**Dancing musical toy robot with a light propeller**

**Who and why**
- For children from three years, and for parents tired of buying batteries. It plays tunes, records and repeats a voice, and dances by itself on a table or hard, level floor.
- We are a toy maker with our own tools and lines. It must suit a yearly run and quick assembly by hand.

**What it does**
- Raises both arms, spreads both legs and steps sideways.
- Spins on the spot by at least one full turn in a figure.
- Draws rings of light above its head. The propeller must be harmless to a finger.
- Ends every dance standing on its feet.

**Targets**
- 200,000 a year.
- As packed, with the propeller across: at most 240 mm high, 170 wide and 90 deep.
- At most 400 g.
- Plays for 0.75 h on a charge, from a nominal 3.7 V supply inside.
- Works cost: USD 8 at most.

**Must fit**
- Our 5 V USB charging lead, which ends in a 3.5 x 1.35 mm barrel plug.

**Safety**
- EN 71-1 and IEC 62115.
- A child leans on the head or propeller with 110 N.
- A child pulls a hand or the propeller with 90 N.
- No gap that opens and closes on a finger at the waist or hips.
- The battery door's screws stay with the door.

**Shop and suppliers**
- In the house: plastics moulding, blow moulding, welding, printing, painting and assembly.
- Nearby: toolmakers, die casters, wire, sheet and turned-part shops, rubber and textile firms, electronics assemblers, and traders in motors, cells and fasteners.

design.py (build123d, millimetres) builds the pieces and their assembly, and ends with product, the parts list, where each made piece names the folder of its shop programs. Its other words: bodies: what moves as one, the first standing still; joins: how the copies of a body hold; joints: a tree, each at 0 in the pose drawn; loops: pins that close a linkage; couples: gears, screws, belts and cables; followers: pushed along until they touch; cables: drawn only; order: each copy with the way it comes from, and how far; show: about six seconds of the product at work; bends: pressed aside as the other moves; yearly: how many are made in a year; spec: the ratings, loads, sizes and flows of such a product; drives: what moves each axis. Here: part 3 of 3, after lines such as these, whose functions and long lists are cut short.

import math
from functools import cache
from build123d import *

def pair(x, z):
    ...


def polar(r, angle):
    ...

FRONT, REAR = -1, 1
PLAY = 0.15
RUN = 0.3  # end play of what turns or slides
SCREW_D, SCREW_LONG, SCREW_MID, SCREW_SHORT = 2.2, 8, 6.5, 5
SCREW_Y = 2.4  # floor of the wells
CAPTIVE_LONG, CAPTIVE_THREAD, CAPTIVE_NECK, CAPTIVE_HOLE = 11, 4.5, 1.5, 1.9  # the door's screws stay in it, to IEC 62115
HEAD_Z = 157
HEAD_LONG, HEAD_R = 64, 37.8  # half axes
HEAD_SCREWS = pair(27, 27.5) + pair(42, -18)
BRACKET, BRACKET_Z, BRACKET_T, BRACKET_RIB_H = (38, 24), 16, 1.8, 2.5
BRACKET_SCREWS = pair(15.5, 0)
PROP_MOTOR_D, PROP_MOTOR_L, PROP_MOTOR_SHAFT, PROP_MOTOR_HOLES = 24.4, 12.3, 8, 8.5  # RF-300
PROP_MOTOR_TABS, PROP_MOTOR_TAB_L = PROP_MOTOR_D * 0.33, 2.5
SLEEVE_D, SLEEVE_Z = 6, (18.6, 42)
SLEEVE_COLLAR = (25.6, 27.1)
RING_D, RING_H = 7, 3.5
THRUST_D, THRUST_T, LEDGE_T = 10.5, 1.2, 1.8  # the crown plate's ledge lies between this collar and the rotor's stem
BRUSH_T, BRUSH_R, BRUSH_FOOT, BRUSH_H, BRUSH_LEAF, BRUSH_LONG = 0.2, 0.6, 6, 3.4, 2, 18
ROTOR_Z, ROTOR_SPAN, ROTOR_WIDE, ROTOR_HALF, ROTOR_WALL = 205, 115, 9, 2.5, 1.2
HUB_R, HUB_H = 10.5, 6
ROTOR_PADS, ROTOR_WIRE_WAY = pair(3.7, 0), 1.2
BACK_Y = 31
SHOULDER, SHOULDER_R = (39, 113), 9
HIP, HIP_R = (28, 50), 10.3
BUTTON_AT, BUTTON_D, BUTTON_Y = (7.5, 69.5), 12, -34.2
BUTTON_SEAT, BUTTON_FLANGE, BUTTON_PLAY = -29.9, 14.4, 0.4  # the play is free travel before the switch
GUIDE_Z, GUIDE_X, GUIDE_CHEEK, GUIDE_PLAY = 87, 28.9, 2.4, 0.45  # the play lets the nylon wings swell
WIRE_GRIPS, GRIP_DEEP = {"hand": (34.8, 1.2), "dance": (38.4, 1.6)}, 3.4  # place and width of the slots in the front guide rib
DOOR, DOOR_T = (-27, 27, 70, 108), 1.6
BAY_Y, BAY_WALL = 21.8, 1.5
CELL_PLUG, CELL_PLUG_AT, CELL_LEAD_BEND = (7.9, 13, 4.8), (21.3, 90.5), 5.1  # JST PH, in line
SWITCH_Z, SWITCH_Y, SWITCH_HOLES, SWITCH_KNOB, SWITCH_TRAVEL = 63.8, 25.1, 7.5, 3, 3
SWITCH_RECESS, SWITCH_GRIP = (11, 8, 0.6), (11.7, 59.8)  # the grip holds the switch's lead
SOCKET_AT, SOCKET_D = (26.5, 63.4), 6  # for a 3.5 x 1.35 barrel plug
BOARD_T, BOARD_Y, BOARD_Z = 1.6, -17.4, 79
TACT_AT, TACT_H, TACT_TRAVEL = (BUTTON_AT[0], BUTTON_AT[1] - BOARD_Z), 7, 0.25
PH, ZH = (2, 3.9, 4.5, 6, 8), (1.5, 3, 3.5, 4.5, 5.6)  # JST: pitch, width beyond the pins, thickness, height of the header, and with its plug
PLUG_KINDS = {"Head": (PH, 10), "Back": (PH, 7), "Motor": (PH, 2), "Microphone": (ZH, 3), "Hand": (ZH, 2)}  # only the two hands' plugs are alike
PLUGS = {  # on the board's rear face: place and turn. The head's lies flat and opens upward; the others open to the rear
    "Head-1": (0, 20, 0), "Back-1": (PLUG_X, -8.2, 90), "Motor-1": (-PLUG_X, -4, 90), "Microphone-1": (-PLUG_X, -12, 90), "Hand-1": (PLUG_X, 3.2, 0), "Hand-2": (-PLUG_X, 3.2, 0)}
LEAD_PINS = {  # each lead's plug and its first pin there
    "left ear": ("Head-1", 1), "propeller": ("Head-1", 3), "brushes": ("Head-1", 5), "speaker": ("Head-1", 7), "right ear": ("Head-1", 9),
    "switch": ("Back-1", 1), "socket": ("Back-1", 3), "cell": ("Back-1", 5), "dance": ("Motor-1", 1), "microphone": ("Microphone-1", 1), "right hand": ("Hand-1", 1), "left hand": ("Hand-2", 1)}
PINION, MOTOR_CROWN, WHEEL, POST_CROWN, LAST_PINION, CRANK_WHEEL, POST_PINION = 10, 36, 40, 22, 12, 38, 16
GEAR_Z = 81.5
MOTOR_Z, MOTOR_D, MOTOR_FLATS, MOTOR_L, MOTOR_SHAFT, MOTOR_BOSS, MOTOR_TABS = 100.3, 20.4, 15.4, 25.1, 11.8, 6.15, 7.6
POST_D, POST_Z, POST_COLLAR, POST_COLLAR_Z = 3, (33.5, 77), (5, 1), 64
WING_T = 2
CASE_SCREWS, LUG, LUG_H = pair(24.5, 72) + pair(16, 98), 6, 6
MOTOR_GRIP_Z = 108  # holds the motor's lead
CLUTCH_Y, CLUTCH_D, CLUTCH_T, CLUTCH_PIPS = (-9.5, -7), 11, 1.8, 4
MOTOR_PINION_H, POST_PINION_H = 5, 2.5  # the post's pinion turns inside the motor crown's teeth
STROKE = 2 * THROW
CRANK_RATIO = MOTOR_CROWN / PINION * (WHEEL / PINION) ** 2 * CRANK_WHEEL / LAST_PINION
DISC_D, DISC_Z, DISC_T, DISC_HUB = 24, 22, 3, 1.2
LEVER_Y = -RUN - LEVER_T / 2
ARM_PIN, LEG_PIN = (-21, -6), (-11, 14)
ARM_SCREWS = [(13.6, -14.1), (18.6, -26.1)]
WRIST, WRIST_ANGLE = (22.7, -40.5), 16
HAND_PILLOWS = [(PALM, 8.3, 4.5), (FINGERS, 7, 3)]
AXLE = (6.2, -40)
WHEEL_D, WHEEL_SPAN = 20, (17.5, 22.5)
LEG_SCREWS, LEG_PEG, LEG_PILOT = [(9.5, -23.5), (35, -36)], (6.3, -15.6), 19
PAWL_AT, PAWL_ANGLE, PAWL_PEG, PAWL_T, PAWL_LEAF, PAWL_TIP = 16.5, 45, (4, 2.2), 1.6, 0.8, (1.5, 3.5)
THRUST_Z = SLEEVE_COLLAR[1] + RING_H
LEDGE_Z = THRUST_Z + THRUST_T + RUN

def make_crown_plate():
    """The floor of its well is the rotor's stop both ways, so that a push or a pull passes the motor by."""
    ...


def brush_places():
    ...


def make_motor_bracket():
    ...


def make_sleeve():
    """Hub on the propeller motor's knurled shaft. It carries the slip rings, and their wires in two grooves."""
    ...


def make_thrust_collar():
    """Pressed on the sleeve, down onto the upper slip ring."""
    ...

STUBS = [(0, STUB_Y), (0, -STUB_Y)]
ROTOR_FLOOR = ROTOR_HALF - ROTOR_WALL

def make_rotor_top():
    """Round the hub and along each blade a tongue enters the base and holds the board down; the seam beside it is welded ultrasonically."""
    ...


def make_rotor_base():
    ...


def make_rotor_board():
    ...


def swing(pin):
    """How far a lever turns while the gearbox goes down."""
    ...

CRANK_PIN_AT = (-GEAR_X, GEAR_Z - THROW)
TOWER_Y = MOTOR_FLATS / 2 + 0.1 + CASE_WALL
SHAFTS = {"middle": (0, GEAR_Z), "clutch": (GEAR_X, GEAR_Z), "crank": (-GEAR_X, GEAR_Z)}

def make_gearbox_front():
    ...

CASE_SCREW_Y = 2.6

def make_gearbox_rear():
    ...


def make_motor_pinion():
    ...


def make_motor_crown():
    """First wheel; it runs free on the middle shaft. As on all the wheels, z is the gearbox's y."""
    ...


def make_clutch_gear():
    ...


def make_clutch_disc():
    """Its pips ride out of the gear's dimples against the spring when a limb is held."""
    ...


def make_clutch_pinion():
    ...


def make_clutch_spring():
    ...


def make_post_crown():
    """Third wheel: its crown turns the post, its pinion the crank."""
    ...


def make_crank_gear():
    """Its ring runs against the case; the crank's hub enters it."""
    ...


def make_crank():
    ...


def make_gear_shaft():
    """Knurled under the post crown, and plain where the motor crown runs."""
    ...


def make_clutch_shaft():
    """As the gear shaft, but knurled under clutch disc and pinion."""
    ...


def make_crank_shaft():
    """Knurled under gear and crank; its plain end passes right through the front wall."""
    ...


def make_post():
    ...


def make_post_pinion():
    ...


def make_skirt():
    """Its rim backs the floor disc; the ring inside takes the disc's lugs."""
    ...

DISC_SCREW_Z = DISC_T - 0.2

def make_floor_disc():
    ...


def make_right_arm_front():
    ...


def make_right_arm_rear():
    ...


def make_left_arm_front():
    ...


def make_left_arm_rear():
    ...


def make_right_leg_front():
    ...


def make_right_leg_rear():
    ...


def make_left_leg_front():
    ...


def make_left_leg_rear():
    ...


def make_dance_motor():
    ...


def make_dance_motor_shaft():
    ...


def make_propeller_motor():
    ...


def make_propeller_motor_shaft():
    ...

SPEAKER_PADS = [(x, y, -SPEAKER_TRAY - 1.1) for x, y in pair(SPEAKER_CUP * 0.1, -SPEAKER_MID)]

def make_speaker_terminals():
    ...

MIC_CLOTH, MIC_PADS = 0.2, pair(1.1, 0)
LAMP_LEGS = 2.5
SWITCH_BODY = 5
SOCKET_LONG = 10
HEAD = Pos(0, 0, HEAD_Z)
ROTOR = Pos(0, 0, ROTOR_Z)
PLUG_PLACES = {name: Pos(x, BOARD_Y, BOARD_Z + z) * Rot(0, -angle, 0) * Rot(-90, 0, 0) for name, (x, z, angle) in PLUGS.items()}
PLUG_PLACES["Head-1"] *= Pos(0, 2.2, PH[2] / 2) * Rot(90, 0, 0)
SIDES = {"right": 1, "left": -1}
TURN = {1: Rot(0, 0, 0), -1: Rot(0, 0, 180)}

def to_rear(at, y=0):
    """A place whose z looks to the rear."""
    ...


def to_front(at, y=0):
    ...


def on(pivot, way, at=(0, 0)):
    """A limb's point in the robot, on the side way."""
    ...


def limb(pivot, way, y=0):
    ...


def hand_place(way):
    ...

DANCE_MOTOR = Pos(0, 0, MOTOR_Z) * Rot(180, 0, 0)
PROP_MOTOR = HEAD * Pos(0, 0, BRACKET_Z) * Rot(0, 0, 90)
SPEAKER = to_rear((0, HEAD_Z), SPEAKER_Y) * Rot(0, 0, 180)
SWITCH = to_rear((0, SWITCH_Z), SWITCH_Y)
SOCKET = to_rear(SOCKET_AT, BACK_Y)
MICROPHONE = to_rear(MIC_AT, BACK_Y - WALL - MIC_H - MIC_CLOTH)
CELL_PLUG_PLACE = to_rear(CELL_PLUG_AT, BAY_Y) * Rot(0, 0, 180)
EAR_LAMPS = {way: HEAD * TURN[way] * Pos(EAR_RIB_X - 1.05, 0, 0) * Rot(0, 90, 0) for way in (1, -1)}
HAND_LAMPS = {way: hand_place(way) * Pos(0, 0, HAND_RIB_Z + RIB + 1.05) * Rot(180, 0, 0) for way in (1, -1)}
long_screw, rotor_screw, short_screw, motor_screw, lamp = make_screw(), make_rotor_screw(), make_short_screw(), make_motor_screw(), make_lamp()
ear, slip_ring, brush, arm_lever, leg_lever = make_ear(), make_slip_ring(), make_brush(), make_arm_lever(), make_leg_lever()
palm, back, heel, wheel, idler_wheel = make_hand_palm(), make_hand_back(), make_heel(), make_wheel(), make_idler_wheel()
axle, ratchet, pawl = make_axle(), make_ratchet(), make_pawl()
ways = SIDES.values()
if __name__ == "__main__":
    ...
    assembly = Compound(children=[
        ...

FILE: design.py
        SPEAKER * make_speaker_terminals(),  # Speaker terminals-1
        *[HEAD * to_rear(at, SCREW_Y) * long_screw for at in HEAD_SCREWS],  # Head screw
        HEAD * make_crown_plate(),  # Crown plate-1
        HEAD * Pos(0, 0, BRACKET_Z) * make_motor_bracket(),  # Motor bracket-1
        *[HEAD * Pos(x, y, BRACKET_Z) * Rot(180, 0, 0) * long_screw for x, y in BRACKET_SCREWS],  # Bracket screw
        PROP_MOTOR * make_propeller_motor(),  # Propeller motor-1
        PROP_MOTOR * make_propeller_motor_shaft(),  # Propeller motor shaft-1
        *[PROP_MOTOR * Pos(x, y, BRACKET_T) * motor_screw for x, y in pair(PROP_MOTOR_HOLES, 0)],  # Motor screw
        *[HEAD * place * brush for place in brush_places()],  # Brush
        *[HEAD * place * Pos(0, 0, BRUSH_T) * short_screw for place in brush_places()],  # Brush screw
        HEAD * make_sleeve(),  # Sleeve-1
        *[HEAD * Pos(0, 0, z) * slip_ring for z in (SLEEVE_COLLAR[0] - RING_H, SLEEVE_COLLAR[1])],  # Slip ring
        HEAD * Pos(0, 0, THRUST_Z) * make_thrust_collar(),  # Thrust collar-1
        ROTOR * make_rotor_base(),  # Rotor base-1
        ROTOR * make_rotor_top(),  # Rotor top-1
        ROTOR * Pos(0, 0, -ROTOR_FLOOR) * make_rotor_board(),  # Rotor board-1
        ROTOR * Pos(0, 0, ROTOR_WALL - HUB_H) * long_screw,  # Hub screw-1
        *[ROTOR * Pos(x, y, ROTOR_WALL) * rotor_screw for x, y in STUBS],  # Rotor screw
        Location() * make_gearbox_front(),  # Gearbox front-1
        Location() * make_gearbox_rear(),  # Gearbox rear-1
        *[to_rear(at, CASE_SCREW_Y) * long_screw for at in CASE_SCREWS],  # Gearbox screw
        DANCE_MOTOR * make_dance_motor(),  # Dance motor-1
        DANCE_MOTOR * make_dance_motor_shaft(),  # Dance motor shaft-1
        DANCE_MOTOR * Pos(0, 0, MOTOR_SHAFT - MOTOR_PINION_H - 0.8) * Rot(0, 0, 90) * make_motor_pinion(),  # Motor pinion-1
        to_rear(SHAFTS["middle"]) * make_motor_crown(),  # Motor crown-1
        to_rear(SHAFTS["middle"]) * make_post_crown(),  # Post crown-1
        to_rear(SHAFTS["middle"]) * make_gear_shaft(),  # Gear shaft-1
        to_rear(SHAFTS["clutch"]) * make_clutch_shaft(),  # Clutch shaft-1
        to_rear(SHAFTS["clutch"]) * make_clutch_gear(),  # Clutch gear-1
        to_rear(SHAFTS["clutch"]) * make_clutch_disc(),  # Clutch disc-1
        to_rear(SHAFTS["clutch"], CLUTCH_Y[1]) * make_clutch_spring(),  # Clutch spring-1
        to_rear(SHAFTS["clutch"]) * make_clutch_pinion(),  # Clutch pinion-1
        to_rear(SHAFTS["crank"]) * make_crank_shaft(),  # Crank shaft-1
        to_rear(SHAFTS["crank"]) * make_crank_gear(),  # Crank gear-1
        to_rear(SHAFTS["crank"]) * make_crank(),  # Crank-1
        Location() * make_post(),  # Post-1
        Pos(0, 0, POST_Z[1] - POST_PINION_H) * make_post_pinion(),  # Post pinion-1
        Location() * make_skirt(),  # Skirt-1
        Pos(0, 0, DISC_Z) * make_floor_disc(),  # Floor disc-1
        Pos(0, 0, DISC_Z + DISC_SCREW_Z) * Rot(180, 0, 0) * long_screw,  # Disc screw-1
        limb(SHOULDER, 1) * make_right_arm_front(),  # Right arm front-1
        limb(SHOULDER, 1) * make_right_arm_rear(),  # Right arm rear-1
        limb(SHOULDER, -1) * make_left_arm_front(),  # Left arm front-1
        limb(SHOULDER, -1) * make_left_arm_rear(),  # Left arm rear-1
        *[limb(SHOULDER, way, LEVER_Y) * TURN[way] * arm_lever for way in ways],  # Arm lever
        *[hand_place(way) * palm for way in ways],  # Hand palm
        *[hand_place(way) * back for way in ways],  # Hand back
        *[HAND_LAMPS[way] * lamp for way in ways],  # Hand lamp
        *[to_rear(on(SHOULDER, way, at), SCREW_Y) * long_screw for way in ways for at in ARM_SCREWS],  # Arm screw
        limb(HIP, 1) * make_right_leg_front(),  # Right leg front-1
        limb(HIP, 1) * make_right_leg_rear(),  # Right leg rear-1
        limb(HIP, -1) * make_left_leg_front(),  # Left leg front-1
        limb(HIP, -1) * make_left_leg_rear(),  # Left leg rear-1
        *[limb(HIP, way, LEVER_Y) * TURN[way] * leg_lever for way in ways],  # Leg lever
        *[limb(HIP, way) * TURN[way] * heel for way in ways],  # Heel
        *[to_rear(on(HIP, way, AXLE)) * axle for way in ways],  # Axle
        *[to_rear(on(HIP, way, AXLE)) * wheel for way in ways],  # Wheel
        *[to_front(on(HIP, way, AXLE), -RUN / 2) * idler_wheel for way in ways],  # Idler wheel
        *[to_front(on(HIP, way, AXLE)) * Rot(0, 0, 90 - way * (90 - PAWL_ANGLE)) * ratchet for way in ways],  # Ratchet
        *[to_front(on(HIP, way, AXLE)) * Rot(0, 0, 90 - way * (90 - PAWL_ANGLE)) * pawl for way in ways],  # Pawl
        *[to_rear(on(HIP, way, at), SCREW_Y) * long_screw for way in ways for at in LEG_SCREWS],  # Leg screw
    ])


# ---------------------------------------------------------------- the product

BLUE, SILVER, ACETAL = "#1433b4 plastic", "#b9c3d2 plastic", "white plastic"
MADE = [
    ("ABS", BLUE, ["Torso front", "Torso rear", "Battery door", "Head front", "Head rear", "Crown plate", "Skirt", "Heel", "Right arm front", "Right arm rear", "Left arm front",
                   "Left arm rear", "Right leg front", "Right leg rear", "Left leg front", "Left leg rear"]),
    ("ABS", SILVER, ["Visor", "Chest panel"]),  # clear MABS, filled with silver flake
    ("ABS", "clear", ["Ear", "Hand palm", "Hand back"]),  # MABS
    ("PC", "clear", ["Rotor base", "Rotor top"]),
    ("ABS", "#1ed12a plastic", ["Button"]),
    ("ABS", "#d42a2a plastic", ["Wheel", "Idler wheel"]),
    ("ABS", "light grey plastic", ["Motor bracket"]),
    ("PA6", "ivory plastic", ["Gearbox front", "Gearbox rear", "Sleeve"]),
    ("acetal (POM)", ACETAL, ["Motor pinion", "Motor crown", "Clutch gear", "Clutch disc", "Clutch pinion", "Post crown", "Crank gear", "Crank", "Post pinion", "Leg lever",
                              "Ratchet", "Pawl", "Thrust collar"]),
    ("zinc alloy Zamak 5", "zinc steel", ["Arm lever"]),  # die-cast; acetal would yield when a child pulls the hand
    ("TPU", "black rubber", ["Floor disc"]),
    ("cold-heading steel C10C", "nickel", ["Gear shaft", "Clutch shaft", "Crank shaft", "Axle", "Post"]),
    ("spring steel", "steel", ["Clutch spring"]),
    ("brass C260", "nickel", ["Slip ring"]),  # run in contact grease
    ("phosphor bronze", "bronze", ["Brush"]),
    ("FR4", "green", ["Main board", "Rotor board"]),
]
pieces = {name: {"folder": name.lower().replace(" ", "_"), "material": material, "finish": finish} for material, finish, names in MADE for name in names}
for name in ("Pawl", "Brush"):
    pieces[name]["flexible"] = True


def bought(name, material, finish, grams, **more):
    return {"bought": name, "material": material, "finish": finish, "grams": grams, **more}


def thread(male, d, pitch, x, start, end):
    return {"male": male, "d": d, "pitch": pitch, "from": [x, 0, start], "to": [x, 0, end]}


DANCE, PROP = "small brushed DC motor 130, knurled shaft, 3 V, 3600 rpm, 0.53 A at stall", "small brushed DC motor 300, knurled shaft, 3.7 V, 4300 rpm"
SLIDE, TACT = "slide switch SPDT with ears, 3 mm travel, 12 V 2 A", "tactile switch 6 x 6 x 7, surface mount, 1.6 N"
SOUND, VOICE = "small loudspeaker 36 x 5.5, 8 ohm, 0.5 W", "electret microphone capsule 6 x 2.7, solder pads, -42 dB"
pieces |= {f"{name} screw": {"bought": f"TAPPING {SCREW_D}x{SCREW_LONG}"} for name in ("Torso", "Board", "Head", "Bracket", "Hub", "Gearbox", "Disc", "Arm", "Leg")}
pieces |= {f"{name} screw": {"bought": f"TAPPING {SCREW_D}x{SCREW_SHORT}"} for name in ("Switch", "Brush")}
pieces |= {f"{name} lamp": bought("self-flashing colour LED 3 mm, 3 V 20 mA", "epoxy", "clear", 0.15) for name in ("Ear", "Hand")}
pieces |= {
    "Rotor screw": {"bought": f"TAPPING {SCREW_D}x{SCREW_MID}"},
    "Door screw": bought(f"captive thread-forming screw for plastics {SCREW_D} x {CAPTIVE_LONG}, waisted, cross recess", "zinc steel", "zinc steel", 0.35,
                         threads=[thread(True, SCREW_D, -0.8, 0, CAPTIVE_THREAD - CAPTIVE_LONG, -CAPTIVE_LONG)]),
    "Motor screw": {"bought": "ISO7045 M2x4"},
    "Dance motor": bought(DANCE, "steel", "zinc steel", 23.6),
    "Dance motor shaft": bought(DANCE, "steel", "steel", 0.4),
    "Propeller motor": bought(PROP, "steel", "zinc steel", 21.6, threads=[thread(False, 2, 0.4, x, 0, -3) for x, _ in pair(PROP_MOTOR_HOLES, 0)]),
    "Propeller motor shaft": bought(PROP, "steel", "steel", 0.24),
    "Speaker": bought(SOUND, "zinc steel", "zinc steel", 8.5),
    "Speaker cone": bought(SOUND, "paper or polyester film", "black", 0.26, flexible=True),
    "Speaker gasket": bought(SOUND, "grey board", "grey", 0.15),
    "Speaker terminals": bought(SOUND, "epoxy board with solder pads", "green", 0.057),
    "Microphone": bought(VOICE, "aluminium", "aluminium", 0.16),
    "Microphone cloth": bought(VOICE, "polyester cloth", "black", 0.001),
    "Microphone board": bought(VOICE, "glass epoxy board", "green", 0.084),
    "Microphone terminals": bought(VOICE, "tinned copper", "tin", 0.004),
    "Cell": bought("lithium polymer pouch cell 603040, 3.7 V, 700 mAh, with protection board and thermistor", "foil pouch, lithium polymer", "silver foil", 15.4),  # three leads: the charger reads the thermistor
    "Cell connector": bought("JST PH plug with its in-line socket, keyed, 3 ways, 2 A", "pa6", "ivory plastic", 0.4),
    "Switch": bought(SLIDE, "zinc steel", "zinc steel", 1.1),
    "Switch knob": bought(SLIDE, "pom", "red plastic", 0.12),
    "Tact switch": bought(TACT, "pa6", "black plastic", 0.25),
    "Tact plunger": bought(TACT, "pom", "grey plastic", 0.058),
    "Charge socket": bought("DC barrel socket, panel 3.5 x 1.35, M6, 12 V 1 A", "brass", "nickel", 1.4, threads=[thread(True, SOCKET_D, 0.5, 0, -0.5, -SOCKET_LONG)]),
    "Socket nut": bought("panel nut M6 x 0.5", "brass", "nickel", 0.4, threads=[thread(False, SOCKET_D, 0.5, 0, 0, 1.8)]),
}
for kind, (family, ways) in PLUG_KINDS.items():
    series, amps, grams = ("PH", 2, 0.05 * ways) if family == PH else ("ZH", 1, 0.025 * ways)
    pieces[f"{kind} header"] = bought(f"JST {series} header, {'side' if kind == 'Head' else 'top'} entry, {ways} ways, {amps} A", "pa6", "ivory plastic", round(grams, 2))
    pieces[f"{kind} plug"] = bought(f"JST {series} plug with crimp contacts, keyed, {ways} ways, {amps} A", "pa6", "ivory plastic", round(grams, 2))


def copies(name, count, first=1):
    return [f"{name}-{k}" for k in range(first, first + count)]


def point(at, y=0):
    return [at[0], y, at[1]]


def spot(place, *at):
    return list((place * Pos(*at)).position)


X, Y, Z = [1, 0, 0], [0, 1, 0], [0, 0, 1]
AHEAD, BELOW = [0, -1, 0], [0, 0, -1]
headers, plugs = ([name.replace("-", f" {part}-") for name in PLUGS] for part in ("header", "plug"))

bodies = {
    "frame": [],
    "gearbox": ["Gearbox front-1", "Gearbox rear-1", "Dance motor-1", *copies("Gearbox screw", 4)],
    "motor shaft": ["Dance motor shaft-1", "Motor pinion-1"],
    "first wheel": ["Motor crown-1"],
    "clutch": ["Clutch shaft-1", "Clutch gear-1", "Clutch disc-1", "Clutch spring-1", "Clutch pinion-1"],  # the gear slips on its shaft in overload
    "third wheel": ["Gear shaft-1", "Post crown-1"],
    "crank": ["Crank shaft-1", "Crank gear-1", "Crank-1"],
    "post": ["Post-1", "Post pinion-1", "Skirt-1", "Floor disc-1", "Disc screw-1"],
    "rotor": ["Propeller motor shaft-1", "Sleeve-1", *copies("Slip ring", 2), "Thrust collar-1", "Rotor base-1", "Rotor top-1", "Rotor board-1", "Hub screw-1", *copies("Rotor screw", 2)],
    "button": ["Button-1"],
    "plunger": ["Tact plunger-1"],
    "knob": ["Switch knob-1"],
}
joints = [
    {"name": "lift", "type": "slide", "on": "frame", "moves": "gearbox", "at": [0, 0, GEAR_Z], "axis": BELOW, "range": [0, STROKE]},
    {"name": "crank", "type": "hinge", "on": "gearbox", "moves": "crank", "at": point(SHAFTS["crank"]), "axis": Y},
    {"name": "third wheel", "type": "hinge", "on": "gearbox", "moves": "third wheel", "at": point(SHAFTS["middle"]), "axis": Y},
    {"name": "clutch", "type": "hinge", "on": "gearbox", "moves": "clutch", "at": point(SHAFTS["clutch"]), "axis": Y},
    {"name": "first wheel", "type": "hinge", "on": "gearbox", "moves": "first wheel", "at": point(SHAFTS["middle"], -6), "axis": Y},
    {"name": "motor shaft", "type": "hinge", "on": "gearbox", "moves": "motor shaft", "at": [0, 0, MOTOR_Z], "axis": Z},
    {"name": "post", "type": "hinge", "on": "gearbox", "moves": "post", "at": [0, 0, POST_COLLAR_Z], "axis": Z},
    {"name": "propeller", "type": "hinge", "on": "frame", "moves": "rotor", "at": [0, 0, HEAD_Z + BRACKET_Z], "axis": Z},
    {"name": "button", "type": "slide", "on": "frame", "moves": "button", "at": point(BUTTON_AT, BUTTON_SEAT), "axis": Y, "range": [0, BUTTON_PLAY + TACT_TRAVEL], "holds_by": "hand"},
    {"name": "plunger", "type": "slide", "on": "frame", "moves": "plunger", "at": point(BUTTON_AT, BOARD_Y - BOARD_T), "axis": Y, "range": [0, TACT_TRAVEL], "holds_by": "hand"},  # its dome springs back
    {"name": "switch", "type": "slide", "on": "frame", "moves": "knob", "at": [0, SWITCH_Y, SWITCH_Z], "axis": [-1, 0, 0], "range": [0, SWITCH_TRAVEL], "holds_by": ["Switch knob-1", "Switch-1"]},
]
loops = [{"between": ["frame", "crank"], "at": point(CRANK_PIN_AT, BAY_Y - 3), "axis": Y, "type": "slot", "along": X}]
joins = [
    ["Chest panel-1", "Torso front-1", "glue"], ["Visor-1", "Head front-1", "glue"], ["Speaker gasket-1", "Head rear-1", "glue"], ["Microphone-1", "Torso rear-1", "glue"],
    ["Cell-1", "Torso rear-1", "glue"], ["Cell connector-1", "Torso rear-1", "glue"],  # foam tape, which peels off
    *[[name, "Main board-1", "solder"] for name in ["Tact switch-1", *headers]], *[[*mates, "press"] for mates in zip(plugs, headers)],  # their contacts grip
    *[[name, "Head front-1", "glue"] for name in copies("Ear lamp", 2)],  # hot-melt, as in the hands
    *[[name, "Sleeve-1", "press"] for name in ["Propeller motor shaft-1", "Thrust collar-1", "Rotor base-1"]], *[[name, "Sleeve-1", "glue"] for name in copies("Slip ring", 2)],
    ["Rotor top-1", "Rotor base-1", "weld"],  # ultrasonically, along both blades
    ["Motor pinion-1", "Dance motor shaft-1", "press"], ["Post crown-1", "Gear shaft-1", "press"], ["Clutch disc-1", "Clutch shaft-1", "press"], ["Clutch pinion-1", "Clutch shaft-1", "press"],
    ["Crank gear-1", "Crank shaft-1", "press"], ["Crank-1", "Crank shaft-1", "press"], ["Post pinion-1", "Post-1", "press"], ["Skirt-1", "Post-1", "press"],
]


def put(names, way, travel=40):
    return {"put": [names] if isinstance(names, str) else names, "from": way, "travel": travel}


def group(name, first, *steps):
    return {"group": name, "steps": [{"put": [first] if isinstance(first, str) else first}, *steps]}


limb_steps = []
for k, (side, way) in enumerate(SIDES.items(), 1):
    Side, outward, two = side.title(), [0, -way, 0], 2 * k - 1
    hand = [f"Hand palm-{k}", f"Hand back-{k}"][::way]
    bodies[f"{side} arm"] = [f"{Side} arm front-1", f"{Side} arm rear-1", f"Arm lever-{k}", f"Hand lamp-{k}", *hand, *copies("Arm screw", 2, two)]
    bodies[f"{side} leg"] = [f"{Side} leg front-1", f"{Side} leg rear-1", f"Leg lever-{k}", f"Heel-{k}", f"Pawl-{k}", *copies("Leg screw", 2, two)]
    bodies[f"{side} wheel"], bodies[f"{side} idler"] = [f"Wheel-{k}", f"Axle-{k}", f"Ratchet-{k}"], [f"Idler wheel-{k}"]
    for name, part, pivot, pin in (("shoulder", "arm", SHOULDER, ARM_PIN), ("hip", "leg", HIP, LEG_PIN)):
        joints.append({"name": f"{side} {name}", "type": "hinge", "on": "frame", "moves": f"{side} {part}", "at": point(on(pivot, way), LEVER_Y), "axis": outward, "range": [0, swing(pin)]})
        loops.append({"between": ["gearbox", f"{side} {part}"], "at": point(on(pivot, way, pin), WING_T / 2), "axis": Y, "type": "slot", "along": X})
    for name, face in (("wheel", REAR), ("idler", FRONT)):  # the pawl lets the wheel roll toward -x only
        joints.append({"name": f"{side} {name}", "type": "hinge", "on": f"{side} leg", "moves": f"{side} {name}", "at": point(on(HIP, way, AXLE), face * sum(WHEEL_SPAN) / 2), "axis": AHEAD})
    joins += [[*hand, "glue"], [f"Hand lamp-{k}", f"{Side} arm front-1", "glue"], [f"Pawl-{k}", f"{Side} leg front-1", "press"],
              *[[name, f"Axle-{k}", "press"] for name in (f"Ratchet-{k}", f"Wheel-{k}")]]
    limb_steps += [
        group(f"{side} arm", f"{Side} arm front-1", put(hand[0], Y), put(f"Hand lamp-{k}", Y), put(hand[1], Y)),
        put(f"@{side} arm", AHEAD), put(f"{Side} arm rear-1", Y), put(copies("Arm screw", 2, two), Y), put(f"Hand plug-{k}", Y),
        group(f"{side} axle", f"Axle-{k}", put(f"Ratchet-{k}", Y), put(f"Wheel-{k}", Y)),
        group(f"{side} leg", f"{Side} leg front-1", put(f"Idler wheel-{k}", Y), put([f"Heel-{k}", f"Pawl-{k}"], Y), put(f"@{side} axle", Y, 60)),
        put(f"@{side} leg", AHEAD, 60), put(f"{Side} leg rear-1", Y), put(copies("Leg screw", 2, two), Y),
    ]

order = [
    group("middle shaft", "Gear shaft-1", put("Post crown-1", Y)),
    group("clutch shaft", "Clutch shaft-1", put("Clutch pinion-1", Y)),
    group("crank shaft", "Crank shaft-1", put("Crank gear-1", Y)),
    group("post", "Post-1", put("Post pinion-1", Z)),
    group("dance motor", ["Dance motor-1", "Dance motor shaft-1"], put("Motor pinion-1", BELOW)),
    group("gearbox", "Gearbox rear-1", put("@crank shaft", AHEAD, 50), put("@middle shaft", AHEAD, 50), put("@clutch shaft", AHEAD, 50), put(["@post", "@dance motor"], AHEAD),
          put(["Motor crown-1", "Clutch spring-1"], AHEAD), put("Clutch gear-1", AHEAD), put("Clutch disc-1", AHEAD),
          put("Gearbox front-1", AHEAD), put(copies("Gearbox screw", 4), Y), put("Crank-1", Y), put("Skirt-1", BELOW), put("Floor disc-1", BELOW), put("Disc screw-1", BELOW)),
    group("sleeve", "Sleeve-1", put("Slip ring-1", BELOW), put("Slip ring-2", Z)),
    group("propeller drive", "Motor bracket-1", put(["Propeller motor-1", "Propeller motor shaft-1"], BELOW), put(copies("Motor screw", 2), Z), put("@sleeve", Z),
          put(copies("Brush", 2), Z), put(copies("Brush screw", 2), Z), put("Thrust collar-1", Z)),
    group("crown", "Crown plate-1", put("@propeller drive", BELOW), put(copies("Bracket screw", 2), BELOW), put("Rotor base-1", Z), put("Hub screw-1", Z), put("Rotor board-1", Z),
          put("Rotor top-1", Z), put(copies("Rotor screw", 2), Z)),
    group("head rear", "Head rear-1", put([f"Speaker{part}-1" for part in ("", " cone", " gasket", " terminals")], AHEAD, 50)),
    group("head front", "Head front-1", put("Visor-1", Y, 50), put([*copies("Ear", 2), *copies("Ear lamp", 2), "@crown"], Y, 50)),
    group("board", "Main board-1", put(["Tact switch-1", "Tact plunger-1"], AHEAD, 15), put(headers, Y, 15)),
    group("torso rear", "Torso rear-1", put(["Switch-1", "Switch knob-1"], AHEAD), put(copies("Switch screw", 2), AHEAD), put("Charge socket-1", Y), put("Socket nut-1", AHEAD),
          put([f"Microphone{part}-1" for part in ("", " cloth", " board", " terminals")], AHEAD)),
    {"put": ["Torso front-1"]}, put(["Chest panel-1", "Button-1"], Y), put("@board", Y), put(copies("Board screw", 2), Y),
    put("@head front", Y, 80), {"put": ["Head plug-1"], "path": [[0, 0, 6], [0, 40, 0]]},
    put([*copies("Arm lever", 2), *copies("Leg lever", 2)], Y),
    *limb_steps,
    put("@gearbox", Y, 80), put("Motor plug-1", Y),  # the limbs lie closed, which sets their pins; the crank stands at its timing hole
    put("@head rear", Y, 50), put(copies("Head screw", 4), Y),
    put(["Back plug-1", "Microphone plug-1"], Y), put("@torso rear", Y, 60), put(copies("Torso screw", 4), Y),
    put(["Cell-1", "Cell connector-1"], Y), {**put("Battery door-1", [0, 0.5, -0.85], 30), "turn": {"at": [0, BACK_Y, DOOR[3] - PLAY], "axis": X, "angle": 20}}, put(copies("Door screw", 2), Y),
]

SIGNAL, POWER = 0.6, 0.8  # over the insulation of 30 and 28 AWG


def headings(route, first=None):
    steps = [(Vector(b[:3]) - Vector(a[:3])).normalized() for a, b in zip(route, route[1:])]
    return [first or steps[0], *[(a + b).normalized() for a, b in zip(steps, steps[1:])], steps[-1]]


def wire(d, colour, route, first=None):
    """route: places (x, y, z), followed by their body unless it is the frame."""
    return {"d": d, "finish": f"{colour} plastic", "through": [[(*stop, "frame")[3], list(stop[:3]), list(ahead)] for stop, ahead in zip(route, headings(route, first))]}


def leads(name, d, route, *tails):
    """Two or three wires, side by side from their plug; each ends in one of the tails."""
    socket, first = LEAD_PINS[name]
    place, ((pitch, *_, mated), ways) = PLUG_PLACES[socket], PLUG_KINDS[socket[:-2]]
    lanes = [k - (len(tails) - 1) / 2 for k in range(len(tails))]
    route = [spot(place, pitch * (first + lanes[-1] - (ways + 1) / 2), 0, mated), *route]
    beside, out, strands = place.x_axis.direction, place.z_axis.direction, [[] for _ in lanes]
    for k, (stop, ahead) in enumerate(zip(route, headings(route, out))):
        beside = (beside - ahead * beside.dot(ahead)).normalized()
        for lane, strand in zip(lanes, strands):
            strand.append((*(Vector(stop[:3]) + beside * lane * (1.1 * d if k else pitch)), *stop[3:]))
    tails = sorted(tails, key=lambda tail: Vector(tail[0][:3]).dot(beside))
    return [wire(d, colour, strand + tail, out) for colour, strand, tail in zip(("red", "black", "yellow"), strands, tails)]


def tail(place, terminal, heading, long=3, body="frame"):
    """The last, straight run onto a terminal of the part at place."""
    return [(*spot(place, *(Vector(terminal) - Vector(heading).normalized() * back)), body) for back in (long, 0)]


def up_the_neck(name, lane):
    start = PH[0] * (LEAD_PINS[name][1] - 5)
    return [((2 * start + lane) / 3, -14.6, 109.5), (lane, -10.6, 112.3), (lane, -4.5, 116), (lane, -3, 124)]


def past_the_fence(way, z):
    return [(way * 33.4, -3.5, z), (way * 35.4, 6, z - 0.5)]


def through_the_grip(way, name):
    x = way * WIRE_GRIPS[name][0]
    return [(x, -2.6, GUIDE_Z - 2.5), (x, -2.2, GUIDE_Z), (x, -1.5, GUIDE_Z + 3.5)]


def bay_bend(aside):
    """A quarter turn from the cell's plug up to the cell."""
    (x, z), r = CELL_PLUG_AT, CELL_LEAD_BEND
    return [(x - r + u, BAY_Y + CELL_PLUG[2] / 2 + aside, z + CELL_PLUG[1] / 2 + v) for u, v in (polar(r, 18 * k) for k in range(6))]


# Rails, all on the main board:
#   5 V, 0.3 A: charge socket (lead "socket"), resettable fuse, diode against a reversed plug, and a charger that bears 30 V and shuts off above 6.6 V;
#     it gives the cell 0.27 A, only while the cell's thermistor (third wire of lead "cell") reads 0 to 45 C, and lights a red lamp in the chest
#   3.0 to 4.2 V, 0.6 A in play and 1.8 A with both motors stalled: protected cell (its plug in the bay, lead "cell") through slide switch (lead "switch")
#     and resettable fuse; the switch stops everything but charging
#   3.0 V, 30 mA: regulator, for controller and tune memory; the controller's wake output feeds the microphone stage and the home sensor's lamp
# Dance motor, pulsed to 3 V, 0.74 A at stall on a full cell: H-bridge, lead "dance". Propeller motor, pulsed, 0.49 A at stall: transistor with diode, lead "propeller".
#   Each has 100 nF across its plug against brush noise.
# Rotor lamps, 80 mA: transistor, lead "brushes", slip rings (the upper one is plus), two wires in the sleeve. Ear, hand and chest lamps, 20 mA each: transistor and resistors.
# Speaker, 0.5 W: class D amplifier, lead "speaker". Microphone: preamplifier into the controller's ADC, lead "microphone". Button: controller input, on the board.
# Home sensor: a reflex light switch on the board's rear face, into the controller. It sees the gearbox at the top of its stroke, so every step is timed
#   from there and every dance ends on the feet. The controller also reads the cell's voltage, and sets the motors' pulses by it.
# The back's leads are plugged with the back held 25 mm open; their slack folds into the pockets behind the fences. Hot-melt glue relieves soldered ends
cables = [
    *leads("propeller", POWER, [*up_the_neck("propeller", -15.6), (-11, -2, 139)], *[tail(PROP_MOTOR, (x, 0, -PROP_MOTOR_L - PROP_MOTOR_TAB_L), Z, 5) for x, _ in pair(PROP_MOTOR_TABS, 0)]),
    *leads("brushes", SIGNAL, [*up_the_neck("brushes", -13.3), (-12, 0, 133), (-16, 0, 148)],
           [(-20, -9, 164), (-19, -17, 176), *tail(HEAD * brush_places()[1], (2.4, 2.6, 0.5), (0, -1, 0.25))],
           [(-12, 12, 158), (11, 19, 171), *tail(HEAD * brush_places()[0], (2.4, 2.6, 0.5), (0, -1, 0.25))]),
    *leads("speaker", SIGNAL, [*up_the_neck("speaker", 13.3), (13, 5, 133), (5, 15, 141)], *[tail(SPEAKER, (x, y, z - 0.2), Z) for x, y, z in SPEAKER_PADS]),
    *leads("dance", POWER, [(-33.5, -5, 76.5), (-37.5, -3, 80.5), *through_the_grip(-1, "dance"), (-36.5, 6, 95), (-29, 13, 97), (-17, 15, 98), (-6, 13, 99.5, "gearbox"),
                            (0, TOWER_Y + 1, MOTOR_GRIP_Z - 3, "gearbox"), (0, TOWER_Y + 0.8, MOTOR_GRIP_Z + 4, "gearbox")],
           *[[(x, y, z, "gearbox") for y, z in ((TOWER_Y + 0.8, 122), (TOWER_Y + 0.2, 127.5), (5.5, 130), (1, 128))] for x, _ in pair(MOTOR_TABS, 0)]),
    *leads("cell", POWER, [*past_the_fence(1, 74), (35, 13, 70), (29.5, 17.5, 68), (24, 18, 69.5), (21.5, 18.6, 74), (21, 21.3, 77.5)],
           *[tail(CELL_PLUG_PLACE, (x, -CELL_PLUG[1] / 2, CELL_PLUG[2] / 2), (0, 1, 0.15)) for x in (-PH[0], 0, PH[0])]),
    *[wire(POWER, colour, bay_bend(aside)) for colour, aside in (("red", -1), ("black", 0), ("yellow", 1))],
    *leads("socket", SIGNAL, [*past_the_fence(1, 68.5), (35, 13, 65.5), (33, 17.5, 63.6)], *[tail(SOCKET, (0.8, y, -SOCKET_LONG - 2.2), (-1, 0, 0.1)) for y in (-1.8, 1.8)]),
    *leads("switch", POWER, [*past_the_fence(1, 64.5), (32, 12.5, 61.3), (26, 16.5, 59.8), (19, 20.5, 59.8), point(SWITCH_GRIP, 22.3), (8, 21, 60)],
           *[tail(SWITCH, (x, 0.7, -SWITCH_BODY - 1.5), (-1, -0.9, -0.1), 2.5) for x in (0.2, 3.2)]),
    *leads("microphone", SIGNAL, [*past_the_fence(-1, 66.5), (-31, 15, 64.5)], *[tail(MICROPHONE, (x, y, -0.2), Z, 4) for x, y in MIC_PADS]),
    *[wire(SIGNAL, colour, [(way * x, 0, HEAD_Z + z, "rotor") for x, z in ((2.7, foot), (2.5, LEDGE_Z), (2.6, LEDGE_Z + LEDGE_T + 1), (ROTOR_PADS[0][0], SLEEVE_Z[1] - 2),
                                                                             (ROTOR_PADS[0][0], ROTOR_Z - HEAD_Z - ROTOR_FLOOR))])
      for way, colour, foot in ((1, "red", SLEEVE_COLLAR[1] + 0.5), (-1, "black", SLEEVE_COLLAR[0] - RING_H + 0.5))],
]
for side, way in SIDES.items():
    arm = f"{side} arm"
    cables += leads(f"{side} ear", SIGNAL, [*up_the_neck(f"{side} ear", way * 17.9), (way * 23, -3, 139), (way * 34, -1, 153)],
                    *[tail(EAR_LAMPS[way], (x, 0, -LAMP_LEGS), Z, 4) for x, _ in pair(1.27, 0)])
    chest_way = [(way * 32.5, -6.5, 82.2), *through_the_grip(way, "hand"), *[(way * x, 1.2, z) for x, z in ((35, 96), (35, 102.5), (35.3, 106.5), (38, 108.2))]]
    arm_way = [(way * (SHOULDER[0] + x), 1.1, SHOULDER[1] + z, arm) for x, z in ((5.5, -6), (8.3, -9.6), (8.6, -15.5), (12.6, -21.5), (13, -26), (13.6, -29.2))]
    cables += leads(f"{side} hand", SIGNAL, chest_way + arm_way, *[tail(HAND_LAMPS[way], (x, way * y, -LAMP_LEGS + 0.4), (1, 0, 0.45), 1.5, arm) for x, y in ((-1.27, -0.55), (1.27, -0.55))])

CRANK_TORQUE = round(0.00059 * CRANK_RATIO * 0.6, 3)  # N m, through a train of 60 %
SIDE_STEP, STEP_ROLL = 70, 133  # degrees of crank and wheels for one step
CLUTCH_TORQUE = 0.22  # N m at the crank, when the pips ride out against 3.6 N of spring


def rolled(side, steps):
    return {f"{side} {name}": steps * STEP_ROLL for name in ("wheel", "idler")}


product = {
    "name": "Dancing musical toy robot with light propeller",
    "yearly": 200000,
    "pieces": pieces,
    "bodies": bodies,
    "joins": joins,
    "joints": joints,
    "loops": loops,
    "couples": [
        {"follows": "third wheel", "drive": "crank", "ratio": -CRANK_WHEEL / LAST_PINION, "between": ["Post crown-1", "Crank gear-1"]},
        {"follows": "clutch", "drive": "third wheel", "ratio": -WHEEL / PINION, "between": ["Clutch pinion-1", "Post crown-1"]},
        {"follows": "first wheel", "drive": "clutch", "ratio": -WHEEL / PINION, "between": ["Motor crown-1", "Clutch gear-1"]},
        {"follows": "motor shaft", "drive": "first wheel", "ratio": MOTOR_CROWN / PINION, "between": ["Motor pinion-1", "Motor crown-1"]},
        {"follows": "post", "drive": "third wheel", "ratio": POST_CROWN / POST_PINION, "between": ["Post pinion-1", "Post crown-1"]},
    ],
    "bends": [*[[f"Pawl-{k}", f"Ratchet-{k}"] for k in (1, 2)], *[[f"Brush-{k}", f"Slip ring-{k}"] for k in (1, 2)]],
    # The crank needs 0.05 N m to lift, and 0.09 to 0.14 for the 0.2 s in which the disc skids the robot up to speed (friction 0.6 to 1); the clutch slips at its peak.
    # Air and brushes ask 0.00055 of the propeller.
    "drives": [
        {"joint": "crank", "by": ["Dance motor-1", "Dance motor shaft-1"], "rated": CRANK_TORQUE, "peak": CLUTCH_TORQUE, "speed": round(2900 * 6 / CRANK_RATIO)},
        {"joint": "propeller", "by": ["Propeller motor-1", "Propeller motor shaft-1"], "rated": 0.0006, "peak": 0.003, "speed": 1500 * 6},
    ],
    "followers": [{"joint": "plunger", "between": ["Tact plunger-1", "Button-1"], "toward": -1}],
    "cables": cables,
    "order": order,
    "show": [
        {"move": {"button": BUTTON_PLAY + TACT_TRAVEL}, "light": True, "seconds": 0.3},
        {"move": {"button": 0, "crank": SIDE_STEP, **rolled("left", 1), "propeller": 720}, "seconds": 0.8},
        {"move": {"crank": 0, **rolled("right", 1), "propeller": 1440}, "seconds": 0.8},
        {"move": {"crank": 180, **rolled("left", 3), "propeller": 3240}, "seconds": 2, "steady": True},
        {"move": {"crank": 360, **rolled("right", 3), "propeller": 5040}, "seconds": 2, "steady": True},
    ],
    "spec": {
        "size": [153, 76, 211], "grams": 370, "volts": 3.7, "run_hours": 0.75,
        "work": [{"drive": "crank", "by": "motor", "out": "lift", "travel": STROKE, "newtons": 7, "rated": round(1000 * CRANK_TORQUE)}],  # the legs raise its weight off the disc
        "loads": [  # EN 71-1: a child leans on it, and pulls a hand or the propeller
            {"on": "Rotor top-1", "newtons": 110, "way": BELOW, "at": [0, 0, ROTOR_Z + HUB_H]},
            {"on": "Rotor base-1", "newtons": 90, "way": Z, "at": [0, 0, ROTOR_Z - HUB_H]},
            {"on": "Head front-1", "newtons": 110, "way": BELOW, "at": [0, -15, HEAD_Z + HEAD_R - 3]},
            {"on": "Hand palm-1", "newtons": 90, "way": point(polar(1, WRIST_ANGLE - 90)), "at": spot(hand_place(1), 0, -HAND_PILLOWS[0][1], -12)},
        ],
    },
}
